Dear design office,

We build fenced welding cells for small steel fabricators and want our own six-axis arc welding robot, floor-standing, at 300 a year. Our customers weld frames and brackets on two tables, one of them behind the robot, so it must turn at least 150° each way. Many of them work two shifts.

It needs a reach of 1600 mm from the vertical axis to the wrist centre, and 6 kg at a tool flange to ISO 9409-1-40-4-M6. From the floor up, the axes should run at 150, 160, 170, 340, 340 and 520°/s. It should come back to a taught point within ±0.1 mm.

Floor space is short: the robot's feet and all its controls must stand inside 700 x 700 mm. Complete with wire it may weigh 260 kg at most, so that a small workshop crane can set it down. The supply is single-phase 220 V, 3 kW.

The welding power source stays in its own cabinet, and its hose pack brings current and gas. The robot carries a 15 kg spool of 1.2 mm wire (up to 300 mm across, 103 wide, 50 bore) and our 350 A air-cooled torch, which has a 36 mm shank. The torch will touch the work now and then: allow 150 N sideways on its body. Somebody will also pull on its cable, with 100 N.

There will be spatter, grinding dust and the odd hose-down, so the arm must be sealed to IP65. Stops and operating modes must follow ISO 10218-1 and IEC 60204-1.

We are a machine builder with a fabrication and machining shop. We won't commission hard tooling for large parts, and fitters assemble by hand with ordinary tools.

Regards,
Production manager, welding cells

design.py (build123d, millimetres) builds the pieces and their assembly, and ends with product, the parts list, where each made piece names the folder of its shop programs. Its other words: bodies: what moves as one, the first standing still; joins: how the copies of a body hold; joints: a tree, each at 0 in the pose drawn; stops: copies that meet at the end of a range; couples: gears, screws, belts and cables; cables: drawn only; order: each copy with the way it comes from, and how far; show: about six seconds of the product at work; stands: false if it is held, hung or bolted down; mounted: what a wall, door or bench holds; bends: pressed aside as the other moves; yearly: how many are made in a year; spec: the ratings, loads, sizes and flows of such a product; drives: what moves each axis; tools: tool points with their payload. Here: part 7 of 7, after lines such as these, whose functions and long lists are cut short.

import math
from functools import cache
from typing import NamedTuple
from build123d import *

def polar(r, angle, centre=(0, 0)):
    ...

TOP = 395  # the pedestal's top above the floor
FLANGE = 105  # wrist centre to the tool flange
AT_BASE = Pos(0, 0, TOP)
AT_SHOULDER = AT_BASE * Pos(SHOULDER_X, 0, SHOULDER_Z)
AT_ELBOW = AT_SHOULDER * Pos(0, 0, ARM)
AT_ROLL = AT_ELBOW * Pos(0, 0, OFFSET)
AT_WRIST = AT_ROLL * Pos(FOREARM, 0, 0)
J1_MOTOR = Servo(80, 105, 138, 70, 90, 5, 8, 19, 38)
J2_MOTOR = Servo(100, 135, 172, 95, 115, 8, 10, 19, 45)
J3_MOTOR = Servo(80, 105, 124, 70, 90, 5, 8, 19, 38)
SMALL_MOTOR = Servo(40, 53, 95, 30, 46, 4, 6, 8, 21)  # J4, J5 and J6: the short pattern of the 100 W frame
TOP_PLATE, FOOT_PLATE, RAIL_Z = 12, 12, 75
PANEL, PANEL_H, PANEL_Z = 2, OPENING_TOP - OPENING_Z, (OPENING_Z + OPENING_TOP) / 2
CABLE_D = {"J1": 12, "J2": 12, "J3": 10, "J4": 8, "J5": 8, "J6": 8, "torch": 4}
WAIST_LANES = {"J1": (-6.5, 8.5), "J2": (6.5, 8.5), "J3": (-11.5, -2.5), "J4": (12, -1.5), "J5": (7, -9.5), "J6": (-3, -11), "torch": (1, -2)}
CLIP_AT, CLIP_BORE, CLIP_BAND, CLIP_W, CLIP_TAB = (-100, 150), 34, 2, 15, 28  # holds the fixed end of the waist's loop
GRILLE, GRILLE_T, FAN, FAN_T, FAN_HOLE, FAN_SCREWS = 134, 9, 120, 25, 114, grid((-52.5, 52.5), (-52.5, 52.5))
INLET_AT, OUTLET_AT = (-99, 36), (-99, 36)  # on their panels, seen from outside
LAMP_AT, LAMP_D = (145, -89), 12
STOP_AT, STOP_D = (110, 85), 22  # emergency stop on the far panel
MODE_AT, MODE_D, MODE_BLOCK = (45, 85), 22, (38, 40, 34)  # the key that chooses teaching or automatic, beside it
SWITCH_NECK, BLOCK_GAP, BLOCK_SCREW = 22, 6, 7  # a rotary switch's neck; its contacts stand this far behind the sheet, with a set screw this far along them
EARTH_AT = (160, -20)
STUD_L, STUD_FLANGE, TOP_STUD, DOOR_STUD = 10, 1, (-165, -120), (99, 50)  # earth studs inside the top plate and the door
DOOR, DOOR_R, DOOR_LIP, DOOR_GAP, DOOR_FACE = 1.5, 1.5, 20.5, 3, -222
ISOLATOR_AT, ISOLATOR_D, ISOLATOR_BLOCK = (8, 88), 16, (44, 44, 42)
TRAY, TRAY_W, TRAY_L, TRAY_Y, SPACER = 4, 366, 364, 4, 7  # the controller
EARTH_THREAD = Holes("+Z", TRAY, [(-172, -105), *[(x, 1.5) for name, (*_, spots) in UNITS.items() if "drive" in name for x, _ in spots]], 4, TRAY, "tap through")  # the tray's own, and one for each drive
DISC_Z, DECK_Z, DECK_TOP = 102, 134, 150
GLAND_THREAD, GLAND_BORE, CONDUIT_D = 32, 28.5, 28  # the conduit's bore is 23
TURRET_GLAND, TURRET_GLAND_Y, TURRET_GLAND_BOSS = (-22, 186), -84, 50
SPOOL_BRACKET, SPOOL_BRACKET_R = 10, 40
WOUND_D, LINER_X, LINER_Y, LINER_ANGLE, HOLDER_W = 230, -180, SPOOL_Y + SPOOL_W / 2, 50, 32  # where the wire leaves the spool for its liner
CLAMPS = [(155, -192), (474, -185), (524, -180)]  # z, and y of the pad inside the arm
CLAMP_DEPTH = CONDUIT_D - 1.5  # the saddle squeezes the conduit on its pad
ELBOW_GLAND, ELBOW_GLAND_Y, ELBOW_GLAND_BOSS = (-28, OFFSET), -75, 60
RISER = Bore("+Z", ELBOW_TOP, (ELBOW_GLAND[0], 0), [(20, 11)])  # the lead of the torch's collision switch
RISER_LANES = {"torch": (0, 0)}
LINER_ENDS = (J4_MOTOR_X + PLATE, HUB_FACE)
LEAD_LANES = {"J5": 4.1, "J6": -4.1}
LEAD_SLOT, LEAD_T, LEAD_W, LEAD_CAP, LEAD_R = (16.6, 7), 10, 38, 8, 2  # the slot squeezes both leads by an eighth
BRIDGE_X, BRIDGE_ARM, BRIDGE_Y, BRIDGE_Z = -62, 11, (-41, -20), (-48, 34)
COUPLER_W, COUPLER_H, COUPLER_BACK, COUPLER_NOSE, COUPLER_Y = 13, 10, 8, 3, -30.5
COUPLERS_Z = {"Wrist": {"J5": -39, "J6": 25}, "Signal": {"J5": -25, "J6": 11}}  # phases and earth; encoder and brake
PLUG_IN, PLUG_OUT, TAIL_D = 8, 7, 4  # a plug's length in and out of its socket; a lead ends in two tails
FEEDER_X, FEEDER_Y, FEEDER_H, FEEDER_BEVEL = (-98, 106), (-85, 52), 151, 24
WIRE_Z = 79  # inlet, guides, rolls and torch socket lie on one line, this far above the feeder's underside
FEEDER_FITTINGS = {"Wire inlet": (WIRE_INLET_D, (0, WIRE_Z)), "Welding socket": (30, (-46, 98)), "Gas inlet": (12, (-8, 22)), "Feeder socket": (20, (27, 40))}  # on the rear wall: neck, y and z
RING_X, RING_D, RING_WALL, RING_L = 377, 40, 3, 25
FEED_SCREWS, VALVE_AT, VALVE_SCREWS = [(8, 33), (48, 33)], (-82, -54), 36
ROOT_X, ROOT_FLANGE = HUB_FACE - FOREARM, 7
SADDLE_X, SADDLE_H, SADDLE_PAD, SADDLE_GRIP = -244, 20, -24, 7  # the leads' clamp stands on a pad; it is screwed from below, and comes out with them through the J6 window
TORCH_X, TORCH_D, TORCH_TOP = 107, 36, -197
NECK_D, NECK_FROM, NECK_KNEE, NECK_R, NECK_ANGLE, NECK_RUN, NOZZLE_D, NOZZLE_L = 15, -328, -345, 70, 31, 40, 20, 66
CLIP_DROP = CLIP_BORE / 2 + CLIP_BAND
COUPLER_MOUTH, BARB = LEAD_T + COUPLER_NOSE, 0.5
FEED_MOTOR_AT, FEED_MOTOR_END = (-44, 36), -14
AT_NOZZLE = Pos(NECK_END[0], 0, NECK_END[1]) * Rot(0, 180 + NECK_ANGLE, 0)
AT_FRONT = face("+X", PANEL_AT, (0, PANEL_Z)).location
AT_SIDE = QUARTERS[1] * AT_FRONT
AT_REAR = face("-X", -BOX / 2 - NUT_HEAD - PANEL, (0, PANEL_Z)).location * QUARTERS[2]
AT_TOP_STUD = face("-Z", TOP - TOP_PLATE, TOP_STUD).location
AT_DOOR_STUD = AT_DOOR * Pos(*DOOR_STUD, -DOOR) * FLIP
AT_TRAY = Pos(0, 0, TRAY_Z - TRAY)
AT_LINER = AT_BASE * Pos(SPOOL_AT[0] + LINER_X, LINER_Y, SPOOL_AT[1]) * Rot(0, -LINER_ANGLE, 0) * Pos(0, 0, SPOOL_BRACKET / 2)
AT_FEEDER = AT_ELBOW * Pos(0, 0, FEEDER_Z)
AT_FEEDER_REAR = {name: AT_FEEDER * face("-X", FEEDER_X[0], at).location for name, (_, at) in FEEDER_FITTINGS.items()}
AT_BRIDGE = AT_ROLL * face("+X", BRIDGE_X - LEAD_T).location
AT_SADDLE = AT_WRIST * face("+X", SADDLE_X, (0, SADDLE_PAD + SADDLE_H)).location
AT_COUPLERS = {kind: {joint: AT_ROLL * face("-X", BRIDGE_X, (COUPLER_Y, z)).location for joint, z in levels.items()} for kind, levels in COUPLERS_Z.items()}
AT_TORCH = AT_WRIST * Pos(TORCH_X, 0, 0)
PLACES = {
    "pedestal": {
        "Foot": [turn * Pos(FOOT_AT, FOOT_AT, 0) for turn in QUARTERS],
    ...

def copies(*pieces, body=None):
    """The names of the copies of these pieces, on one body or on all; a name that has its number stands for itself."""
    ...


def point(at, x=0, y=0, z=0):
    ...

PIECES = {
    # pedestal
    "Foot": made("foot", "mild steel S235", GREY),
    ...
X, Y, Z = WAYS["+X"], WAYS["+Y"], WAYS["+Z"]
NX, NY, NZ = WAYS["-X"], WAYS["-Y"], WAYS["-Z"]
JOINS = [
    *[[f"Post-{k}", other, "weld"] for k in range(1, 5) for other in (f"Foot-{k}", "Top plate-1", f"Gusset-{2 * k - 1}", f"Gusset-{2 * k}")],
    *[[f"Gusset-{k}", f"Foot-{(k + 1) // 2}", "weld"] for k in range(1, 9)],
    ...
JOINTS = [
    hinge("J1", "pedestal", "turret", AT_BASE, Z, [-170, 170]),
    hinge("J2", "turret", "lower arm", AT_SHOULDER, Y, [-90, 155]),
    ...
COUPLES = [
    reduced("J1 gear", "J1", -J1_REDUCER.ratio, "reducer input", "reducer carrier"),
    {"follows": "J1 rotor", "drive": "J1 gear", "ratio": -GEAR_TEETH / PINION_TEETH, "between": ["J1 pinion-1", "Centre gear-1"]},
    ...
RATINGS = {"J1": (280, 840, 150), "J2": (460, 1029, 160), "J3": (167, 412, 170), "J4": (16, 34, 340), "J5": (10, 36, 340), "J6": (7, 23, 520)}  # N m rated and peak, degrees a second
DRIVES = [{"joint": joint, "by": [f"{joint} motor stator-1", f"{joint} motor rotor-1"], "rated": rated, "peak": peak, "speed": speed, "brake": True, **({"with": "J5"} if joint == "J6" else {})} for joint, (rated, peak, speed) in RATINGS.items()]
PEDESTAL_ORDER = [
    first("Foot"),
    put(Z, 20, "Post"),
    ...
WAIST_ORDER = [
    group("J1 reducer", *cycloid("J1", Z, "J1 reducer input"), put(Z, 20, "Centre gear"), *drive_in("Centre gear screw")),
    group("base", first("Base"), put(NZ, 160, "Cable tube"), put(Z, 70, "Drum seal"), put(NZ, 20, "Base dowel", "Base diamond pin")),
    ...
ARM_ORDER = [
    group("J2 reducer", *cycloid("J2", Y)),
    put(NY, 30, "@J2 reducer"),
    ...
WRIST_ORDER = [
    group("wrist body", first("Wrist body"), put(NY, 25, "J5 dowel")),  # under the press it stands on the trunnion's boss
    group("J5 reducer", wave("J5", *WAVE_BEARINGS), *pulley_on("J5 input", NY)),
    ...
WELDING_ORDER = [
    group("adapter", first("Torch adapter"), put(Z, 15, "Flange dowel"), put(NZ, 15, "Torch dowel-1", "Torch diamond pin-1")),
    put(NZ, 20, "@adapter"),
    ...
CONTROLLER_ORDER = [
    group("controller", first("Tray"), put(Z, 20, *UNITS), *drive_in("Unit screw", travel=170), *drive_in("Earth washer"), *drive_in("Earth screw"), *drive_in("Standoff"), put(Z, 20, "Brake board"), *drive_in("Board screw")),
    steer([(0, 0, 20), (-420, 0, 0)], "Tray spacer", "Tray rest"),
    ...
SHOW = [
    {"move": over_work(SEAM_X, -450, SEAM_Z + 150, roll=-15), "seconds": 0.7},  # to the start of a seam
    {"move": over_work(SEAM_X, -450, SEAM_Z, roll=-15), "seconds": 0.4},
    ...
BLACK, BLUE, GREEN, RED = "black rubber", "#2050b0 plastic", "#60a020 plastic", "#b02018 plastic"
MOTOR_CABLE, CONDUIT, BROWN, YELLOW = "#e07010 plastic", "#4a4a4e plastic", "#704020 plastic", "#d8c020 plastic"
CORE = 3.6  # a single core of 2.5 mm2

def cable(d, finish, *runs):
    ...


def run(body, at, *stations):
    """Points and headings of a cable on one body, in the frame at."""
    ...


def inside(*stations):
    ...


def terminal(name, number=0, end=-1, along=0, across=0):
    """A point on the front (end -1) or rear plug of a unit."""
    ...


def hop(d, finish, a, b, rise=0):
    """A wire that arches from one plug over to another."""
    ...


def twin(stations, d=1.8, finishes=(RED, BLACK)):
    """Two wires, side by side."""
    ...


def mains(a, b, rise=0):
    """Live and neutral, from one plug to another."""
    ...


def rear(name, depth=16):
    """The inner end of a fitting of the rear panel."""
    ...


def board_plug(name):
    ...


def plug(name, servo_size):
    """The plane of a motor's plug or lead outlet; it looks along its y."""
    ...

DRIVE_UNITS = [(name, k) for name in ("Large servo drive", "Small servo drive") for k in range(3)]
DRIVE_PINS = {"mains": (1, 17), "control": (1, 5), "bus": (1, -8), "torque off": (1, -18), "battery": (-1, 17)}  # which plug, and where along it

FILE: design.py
def drive_pin(number, pin, across=-7):
    return terminal(*DRIVE_UNITS[number], *DRIVE_PINS[pin], across)


def links(pin):
    """From each drive's outlet to the next one's inlet."""
    return [(drive_pin(k, pin, 7), drive_pin(k + 1, pin)) for k in range(len(DRIVE_UNITS) - 1)]


LOOP_R, LOOP_Z, LOOP_BEND = CLIP_AT[1] / 2, 331, 52  # the waist's loop under the top plate
CLIP_Z = TOP - TOP_PLATE - STUD_FLANGE - CLIP_DROP


def bundled(name, *stations):
    """A cable in its lane of the bundle, along level stations (x, y, z, heading in degrees)."""
    up, right = WAIST_LANES[name]
    return inside(*[((*polar(right, heading - 90, (x, y)), z + up), (*polar(1, heading), 0)) for x, y, z, heading in stations])


def up_waist(name):
    """From the clip, round the free loop and up the tube in J1, to the seal in the turret."""
    x, y = WAIST_LANES[name]
    loop = bundled(name, (CLIP_AT[0] - CLIP_W, CLIP_AT[1], CLIP_Z, 0), (CLIP_AT[0] + CLIP_W, CLIP_AT[1], CLIP_Z, 0), (LOOP_BEND, CLIP_AT[1], LOOP_Z + 12, 0), (LOOP_BEND + LOOP_R, LOOP_R, LOOP_Z + 4, -90), (LOOP_BEND, 0, LOOP_Z, 180))
    return loop + run("pedestal", AT_BASE, ((x, y, -TOP_PLATE), Z)) + run("turret", AT_BASE, ((x, y, DECK_TOP - 6), Z), ((x, y, DECK_TOP + 2), Z))


def up_riser(name):
    x, y = RISER_LANES[name]
    return run("elbow", AT_FEEDER * Pos(*RISER.centre), ((x, y, -30), Z), ((x, y, 5), Z))


def door_loop(x, lane, top):
    """Along the cabinet's roof to the door's hinge side, down in a loop that lets the door open, and up on the door."""
    r, bottom = (lane - DOOR_LANE) / 2, 215
    return inside(((x - 40, lane, top), X), ((x, lane, top - 40), NZ), ((x, lane, bottom), NZ), ((x, lane - r, bottom - r), NY)) + run("door", Pos(), ((x, DOOR_LANE, bottom), Z))


def to_isolator(x, z):
    return run("door", Pos(), ((x, DOOR_LANE, z - 40), Z), ((x - 40, DOOR_LANE, z), NX), ((ISOLATOR_AT[0] + 22, DOOR_LANE, z), NX))


GLAND_LANES = {"J3": (0, 6.3), "J4": (7.2, 0.6), "J5": (-7.2, 0.6), "J6": (2, -7), "torch": (-5.5, -7)}


def into_gland(name):
    dx, dz = GLAND_LANES[name]
    return run("turret", AT_BASE, ((TURRET_GLAND[0] + dx, TURRET_GLAND_Y + 34, TURRET_GLAND[1] + dz), NY), ((TURRET_GLAND[0] + dx, TURRET_GLAND_Y + 12, TURRET_GLAND[1] + dz), NY))


def from_gland(name, lift=0):
    """The conduit turns the bundle over on its way from the turret."""
    x, z = ELBOW_GLAND[0] + GLAND_LANES[name][0], ELBOW_GLAND[1] - GLAND_LANES[name][1] + lift
    return run("elbow", AT_ELBOW, ((x, ELBOW_GLAND_Y + 12, z), Y), ((x, ELBOW_GLAND_Y + 28, z), Y))


def to_clip(name, start):
    """Up from a plug, and along the drives' fronts to the clip."""
    x, y, z = start
    along = bundled(name, (x - 45, 45, LOOP_Z - 14, 180)) if x > -100 else []
    return inside((start, Z)) + along + bundled(name, (-168, 98, LOOP_Z + 12, 90))


def from_drive(joint):
    return to_clip(joint, terminal(*DRIVE_UNITS[list(RATINGS).index(joint)], along=-10))


LEAD_SAG, TAIL_R = 24, 13
TAILS = {  # how far above the middle of its cable each tail leaves, and the bend on its way from the gland to the socket
    ("Signal", "J5"): (2, ((-41, -39, -17), (-0.1, 0.7, -0.7))),
    ("Wrist", "J5"): (-2, ((-34, -37, -23), (-0.3, 0.8, -0.6))),
    ("Signal", "J6"): (-2, ((-38, -40, 5), (-0.5, 0.7, 0.5))),
    ("Wrist", "J6"): (2, ((-39, -39, 18), (-0.5, 0.7, 0.6))),
}


def to_socket(kind, joint):
    lift, bend = TAILS[kind, joint]
    return from_gland(joint, lift)[:1] + run("elbow", AT_ROLL, bend) + run("elbow", AT_COUPLERS[kind][joint], ((0, 0, -COUPLER_BACK), Z))


def from_plug(kind, joint):
    """A loop behind the bridge, which lets the plug be drawn out."""
    a, b = Vector(0, COUPLER_Y, COUPLERS_Z[kind][joint]), Vector(0, LEAD_LANES[joint], TAILS[kind, joint][0])
    across, back = (b - a).normalized() * TAIL_R, Vector(NX) * TAIL_R
    stations = [(a, NX), (a + back + across, across), (b + back - across, across), (b, X)]
    return run("elbow", AT_ROLL * Pos(BRIDGE_X - COUPLER_MOUTH - PLUG_OUT, 0, 0), *stations) + run("elbow", AT_BRIDGE, ((b.Y, b.Z, 0), Z))


def up_liner(joint):
    """From the bridge's clamp straight through J4, and slack along the forearm's tube to the saddle."""
    y = LEAD_LANES[joint]
    clamped = ((y, 0, 0), Z), ((y, 0, LEAD_T), Z)
    lined = run("elbow", AT_BRIDGE, *clamped) + run("elbow", AT_ROLL, *[((x, y, 0), X) for x in LINER_ENDS])
    return lined + run("forearm", AT_WRIST, (((ROOT_X + SADDLE_X) / 2, y, -LEAD_SAG), X)) + run("forearm", AT_SADDLE, *clamped)


DOOR_LANE = DOOR_FACE + 13
EARTH = point(AT_REAR, *EARTH_AT, -12)
MAINS = [
    cable(9, BLACK, inside((rear("Mains gland", -22), X), (rear("Mains gland"), X), ((-110, -150, 335), X)), door_loop(125, -150, 335), to_isolator(125, 326)),
    cable(9, BLACK, inside((terminal("Breaker"), Z), ((-70, -150, 322), X)), door_loop(111, -150, 322), to_isolator(111, 310)),
    *mains(terminal("Breaker", end=1), terminal("Mains filter")),
    *mains(terminal("Mains filter", end=1), terminal("Contactor", 1, 1)),
    *mains(terminal("Contactor", 1), terminal("Contactor", 0, 1)),
    *mains(terminal("Contactor"), drive_pin(0, "mains"), 20),
    *mains(terminal("Mains filter", end=1, across=-9), drive_pin(0, "control"), 8),
    *[core for a, b in links("mains") + links("control") for core in mains(a, b)],
    *mains(terminal("Mains filter", end=1, along=5), terminal("Power supply", end=1)),
    cable(CORE, GREEN, inside((rear("Mains gland"), X), ((-180, -150, 255), NZ), (EARTH, NX))),
    cable(CORE, GREEN, inside((EARTH, X), (point(AT_TRAY, *EARTH_THREAD.points[0], TRAY + 5), NZ))),
    cable(CORE, GREEN, inside((EARTH, X), ((-170, -122, 280), Z), (point(AT_TOP_STUD, z=STUD_L), Z))),
    cable(CORE, GREEN, inside((EARTH, X), ((-90, -163, 308), X)), door_loop(DOOR_STUD[0], -163, 308), run("door", Pos(), (point(AT_DOOR_STUD, 0, 5, 4), Z))),
    *[cable(CORE, GREEN, inside((end := terminal(*drive, along=-20), Z), ((x, y, end[2]), NZ), (point(AT_TRAY, x, y, TRAY + 5), NZ))) for drive, (x, y) in zip(DRIVE_UNITS, EARTH_THREAD.points[1:])],
]
FAN_LEADS, LAMP_BACK, STOP_BACK = point(AT_FRONT, INLET_AT[0] + 55, INLET_AT[1], -PANEL - FAN_T), point(AT_FRONT, *LAMP_AT, -16), point(AT_SIDE, *STOP_AT, -PANEL - 40)
MODE_BACK = point(AT_SIDE, *MODE_AT, -PANEL - BLOCK_GAP - MODE_BLOCK[2])


def from_rear(d, finish, name, end, z):
    """From a socket of the rear panel, over the units at the height z, and down to a plug."""
    start = rear(name)
    return cable(d, finish, inside((start, X), (((start[0] + end[0]) / 2, (start[1] + end[1]) / 2 - 10, z), (end[0] - start[0], end[1] - start[1], 0)), (end, NZ)))


def safety(end, along):
    return terminal("Safety module", end=end, along=along)


CONTROLS = [
    hop(4, RED, terminal("Power supply"), terminal("Controller")),
    hop(4, RED, terminal("Power supply", along=-12), board_plug("supply"), 15),
    *twin(inside((terminal("Power supply", along=12), Z), ((70, -80, 275), X), (FAN_LEADS, X))),
    *twin(inside((terminal("Power supply", end=1, along=12), Z), ((80, -20, 262), X), ((178, 0, 215), (0.2, 1, -1)), ((180, 110, 150), Y), (LAMP_BACK, X))),
    hop(5, BLUE, terminal("Controller", end=1), board_plug("controller"), 10),
    *[hop(3, RED, board_plug(joint), terminal(*drive, along=5)) for joint, drive in zip(RATINGS, DRIVE_UNITS)],
    hop(5, BLUE, terminal("Controller", end=1, along=12), drive_pin(0, "bus"), 10),
    *[hop(5, BLUE, a, b) for a, b in links("bus")],
    *[wire for k in range(len(DRIVE_UNITS)) for wire in twin(hop(3, RED, terminal("Encoder battery", end=1, across=7 * k - 17.5), drive_pin(k, "battery", 0), 10)["through"])],
    from_rear(6, BLACK, "Pendant socket", terminal("Controller", end=1, along=-16), 290),
    from_rear(7, BLUE, "Welder socket", terminal("Controller", end=1, along=-8), 296),
    from_rear(6, RED, "Release socket", board_plug("release"), 305),
]
SAFETY = [
    hop(4, RED, terminal("Power supply", along=-6), safety(-1, -15), 20),
    cable(5, YELLOW, inside((STOP_BACK, NY), ((-60, 90, 296), (1, -1.2, 0)), ((20, -5, 290), (0.6, -1, -0.2)), (safety(1, 15), NZ))),
    cable(5, YELLOW, inside((MODE_BACK, NY), ((-20, 90, 302), (0.6, -1, 0)), ((26, 5, 296), (0.5, -1, -0.2)), (safety(1, -4), NZ))),
    from_rear(6, YELLOW, "Guard socket", safety(1, 9), 300),
    from_rear(5, YELLOW, "Pendant socket", safety(1, -15), 282),
    from_rear(4, YELLOW, "Welder socket", safety(1, -9), 288),
    *[hop(5, YELLOW, safety(-1, 15 - 6 * k), terminal("Contactor", 1 - k, 2 * k - 1, 6 - 12 * k), 25) for k in range(2)],  # coil and mirror contact of each
    hop(4, RED, safety(-1, -9), board_plug("safety"), 5),
    hop(4, YELLOW, safety(-1, 0), terminal("Controller", along=12)),  # the call to ramp down, and the mode
    hop(4, YELLOW, safety(1, 2), drive_pin(-1, "torque off", 7), 20),
    *[hop(4, YELLOW, a, b) for a, b in links("torque off")],
]
HARNESS = [
    cable(CABLE_D["J1"], MOTOR_CABLE, from_drive("J1"), up_waist("J1"), run("turret", AT_BASE, ((-8, 0, 215), (0, -0.4, 1)), ((-36, -44, 268), (-1, -0.3, 0.3))), run("turret", plug("J1", J1_MOTOR), ((9, 6, 0), NX))),
    cable(CABLE_D["J2"], MOTOR_CABLE, from_drive("J2"), up_waist("J2"), run("turret", AT_BASE, ((33, 7, 196), (0.9, 0, 0.5)), ((84, 17, 262), (0.3, 0.3, 0.9)), ((82, 65, 335), (0.1, 0.7, 0.7))), run("turret", plug("J2", J2_MOTOR), ((-12, 0, -6), X))),
    *[cable(CABLE_D[joint], MOTOR_CABLE, from_drive(joint), up_waist(joint), into_gland(joint)) for joint in ("J3", "J4", "J5", "J6")],
    cable(CABLE_D["torch"], BLACK, to_clip("torch", terminal("Controller", end=1, along=18)), up_waist("torch"), into_gland("torch")),
    cable(  # finely corrugated polyurethane conduit for robots, good for a radius of 50 in motion; it has 84 as drawn and 55 at the end of J3's range
        CONDUIT_D,
        CONDUIT,
        run("turret", AT_BASE, ((TURRET_GLAND[0], TURRET_GLAND_Y, TURRET_GLAND[1]), NY), ((TURRET_GLAND[0], TURRET_GLAND_Y - 36, TURRET_GLAND[1]), NY)),
        run("lower arm", AT_SHOULDER, ((-123, -220, -99), (0.75, -0.45, 0.5)), ((-12, -211, 16), (0.4, 0.35, 0.85)), *[((0, y + CLAMP_DEPTH / 2, z), Z) for z, y in CLAMPS[:1]], ((0, -182, 320), Z), *[((0, y + CLAMP_DEPTH / 2, z), Z) for z, y in CLAMPS[1:]]),
        run("lower arm", AT_SHOULDER, ((4, -182, 583), (0, -0.5, 0.9)), ((1, -210, 663), (-0.2, -0.05, 1))),
        run("elbow", AT_ELBOW, ((-19, -180, 98), (-0.25, 0.7, 0.65)), ((ELBOW_GLAND[0], ELBOW_GLAND_Y - 36, ELBOW_GLAND[1]), Y), ((ELBOW_GLAND[0], ELBOW_GLAND_Y, ELBOW_GLAND[1]), Y)),
    ),
    cable(CABLE_D["J3"], MOTOR_CABLE, from_gland("J3"), run("elbow", AT_ROLL, ((-20, -14, -31), (0.3, 0.3, -0.9)), ((-9, 20, -66), (0.3, 0.8, -0.5))), run("elbow", plug("J3", J3_MOTOR), ((0, 5, 6), NZ))),
    cable(CABLE_D["J4"], MOTOR_CABLE, from_gland("J4"), run("elbow", AT_ROLL, ((-35, -1, 10), (-0.2, 1, 0.2)), ((-53, 20, 13), (-0.9, 0.3, 0))), run("elbow", plug("J4", SMALL_MOTOR), ((0, 0, 0), NY))),
    *[cable(TAIL_D, BLACK, way(*tail)) for tail in TAILS for way in (to_socket, from_plug)],
    cable(CABLE_D["J5"], MOTOR_CABLE, up_liner("J5"), run("forearm", AT_WRIST, ((-178, 20, 23), (0.9, 0.5, 0.1)), ((-139, 29, 25), (1, 0.2, 0))), run("forearm", plug("J5", SMALL_MOTOR), ((0, 0, 0), NY))),
    cable(CABLE_D["J6"], MOTOR_CABLE, up_liner("J6"), run("forearm", plug("J6", SMALL_MOTOR), ((0, 0, 0), NY))),
]
SOCKET_BACK, FITTING_BACK = FEEDER_X[1] - 16, FEEDER_X[0] + 16


def from_fitting(name):
    return (FITTING_BACK, *FEEDER_FITTINGS[name][1]), X


WELDING = [
    cable(16, BLACK, run("elbow", AT_FEEDER, from_fitting("Welding socket"), ((25, -46, 98), X), ((SOCKET_BACK + 2, -22, WIRE_Z + 4), (1, 0.9, -0.3)))),
    cable(6, BLUE, run("elbow", AT_FEEDER, from_fitting("Gas inlet"), ((-54, -28, 20), NY), ((VALVE_AT[0] + 11, VALVE_AT[1] + 6, 16), NX))),
    cable(6, BLUE, run("elbow", AT_FEEDER, ((VALVE_AT[0] + 11, VALVE_AT[1] - 6, 16), X), ((-35, -66, 60), (0.2, 0, 1)), ((40, -60, 118), X), ((SOCKET_BACK + 4, -10, WIRE_Z + 17), (0.5, 1, -1)))),
    cable(5, BLACK, run("elbow", AT_FEEDER, from_fitting("Feeder socket"), ((-48, -10, 38), NY), ((FEED_MOTOR_END, FEED_MOTOR_AT[0] - 6, FEED_MOTOR_AT[1]), X))),
    cable(3, BLACK, run("elbow", AT_FEEDER, from_fitting("Feeder socket"), ((-56, -15, 48), NY), ((VALVE_AT[0] + 11, VALVE_AT[1], 44), NX))),
    cable(CABLE_D["torch"], BLACK, from_gland("torch"), up_riser("torch"), run("elbow", AT_FEEDER, ((0, -20, 66), X), ((SOCKET_BACK, -12, WIRE_Z - 10), X))),
    cable(  # the wire's liner, 1660 long: it keeps a radius of 100 with the arm reaching forward and down
        8,
        BLACK,
        run("turret", AT_LINER, ((0, 0, 20), Z)),
        run("turret", AT_BASE, ((-405, 155, 415), (-0.8, 0, 0.6))),
        run("lower arm", AT_SHOULDER, ((-790, 185, 705), (0.55, 0.05, 0.8))),
        run("elbow", AT_ELBOW, ((-435, 158, 187), (0.95, -0.35, 0))),
        run("elbow", AT_FEEDER_REAR["Wire inlet"], ((0, 0, 20), NZ)),
    ),
    cable(1.2, "copper", run("turret", AT_LINER, ((0, 0, LINER_X * math.sin(math.radians(LINER_ANGLE)) - SPOOL_BRACKET / 2), Z), ((0, 0, 20), Z))),
    cable(1.2, "copper", run("elbow", AT_FEEDER, ((FEEDER_X[0] - 20, 0, WIRE_Z), X), ((FEEDER_X[1] + 60, 0, WIRE_Z), X))),
    cable(
        28,
        "#5a5a5c plastic",
        run("elbow", AT_FEEDER, ((FEEDER_X[1] + 60, 0, WIRE_Z), X), ((RING_X, 0, WIRE_Z), X), ((815, 0, WIRE_Z + 24), X)),
        run("flange", AT_TORCH, ((28, 0, 75), NZ), ((0, 0, TORCH_TOP), NZ)),
    ),
]
CABLES = MAINS + CONTROLS + SAFETY + HARNESS + WELDING

SHIELDING_GAS = {"of": "argon", "bar": 0.1, "in": point(AT_TORCH, z=TORCH_TOP - 3), "out": point(AT_TORCH * AT_NOZZLE, x=5, z=NOZZLE_L - 8), "bore": 2}
KNOCKS = [{"on": "Torch body-1", "newtons": 150, "way": X}, {"on": "Stay ring-1", "newtons": 100, "way": NZ}]  # the torch touches the work; its cable is tugged

product = {
    "name": "Six-axis arc welding robot, reach 1600, on a pedestal",
    "yearly": 300,
    "pieces": PIECES,
    "bodies": {body: copies(*held, body=body) for body, held in PLACES.items()},
    "joins": JOINS,
    "joints": JOINTS,
    "stops": [{"joint": "door", "at": 0, "between": ["Door-1", "Door seal-1"]}],
    "bends": [["Door seal-1", "Door-1"]],
    "couples": COUPLES,
    "drives": DRIVES,
    "tools": [{"on": "Tool flange-1", "at": point(AT_WRIST, z=-FLANGE), "payload_kg": 6}],
    "cables": CABLES,
    "order": PEDESTAL_ORDER + WAIST_ORDER + ARM_ORDER + WRIST_ORDER + WELDING_ORDER + CONTROLLER_ORDER,
    "show": SHOW,
    "stands": False,
    "mounted": copies("Foot"),
    "spec": {"grams": 229000, "volts": 220, "watts": 3000, "mates": [["Tool flange-1", "PCD 40"]], "flows": [SHIELDING_GAS], "loads": KNOCKS},
}
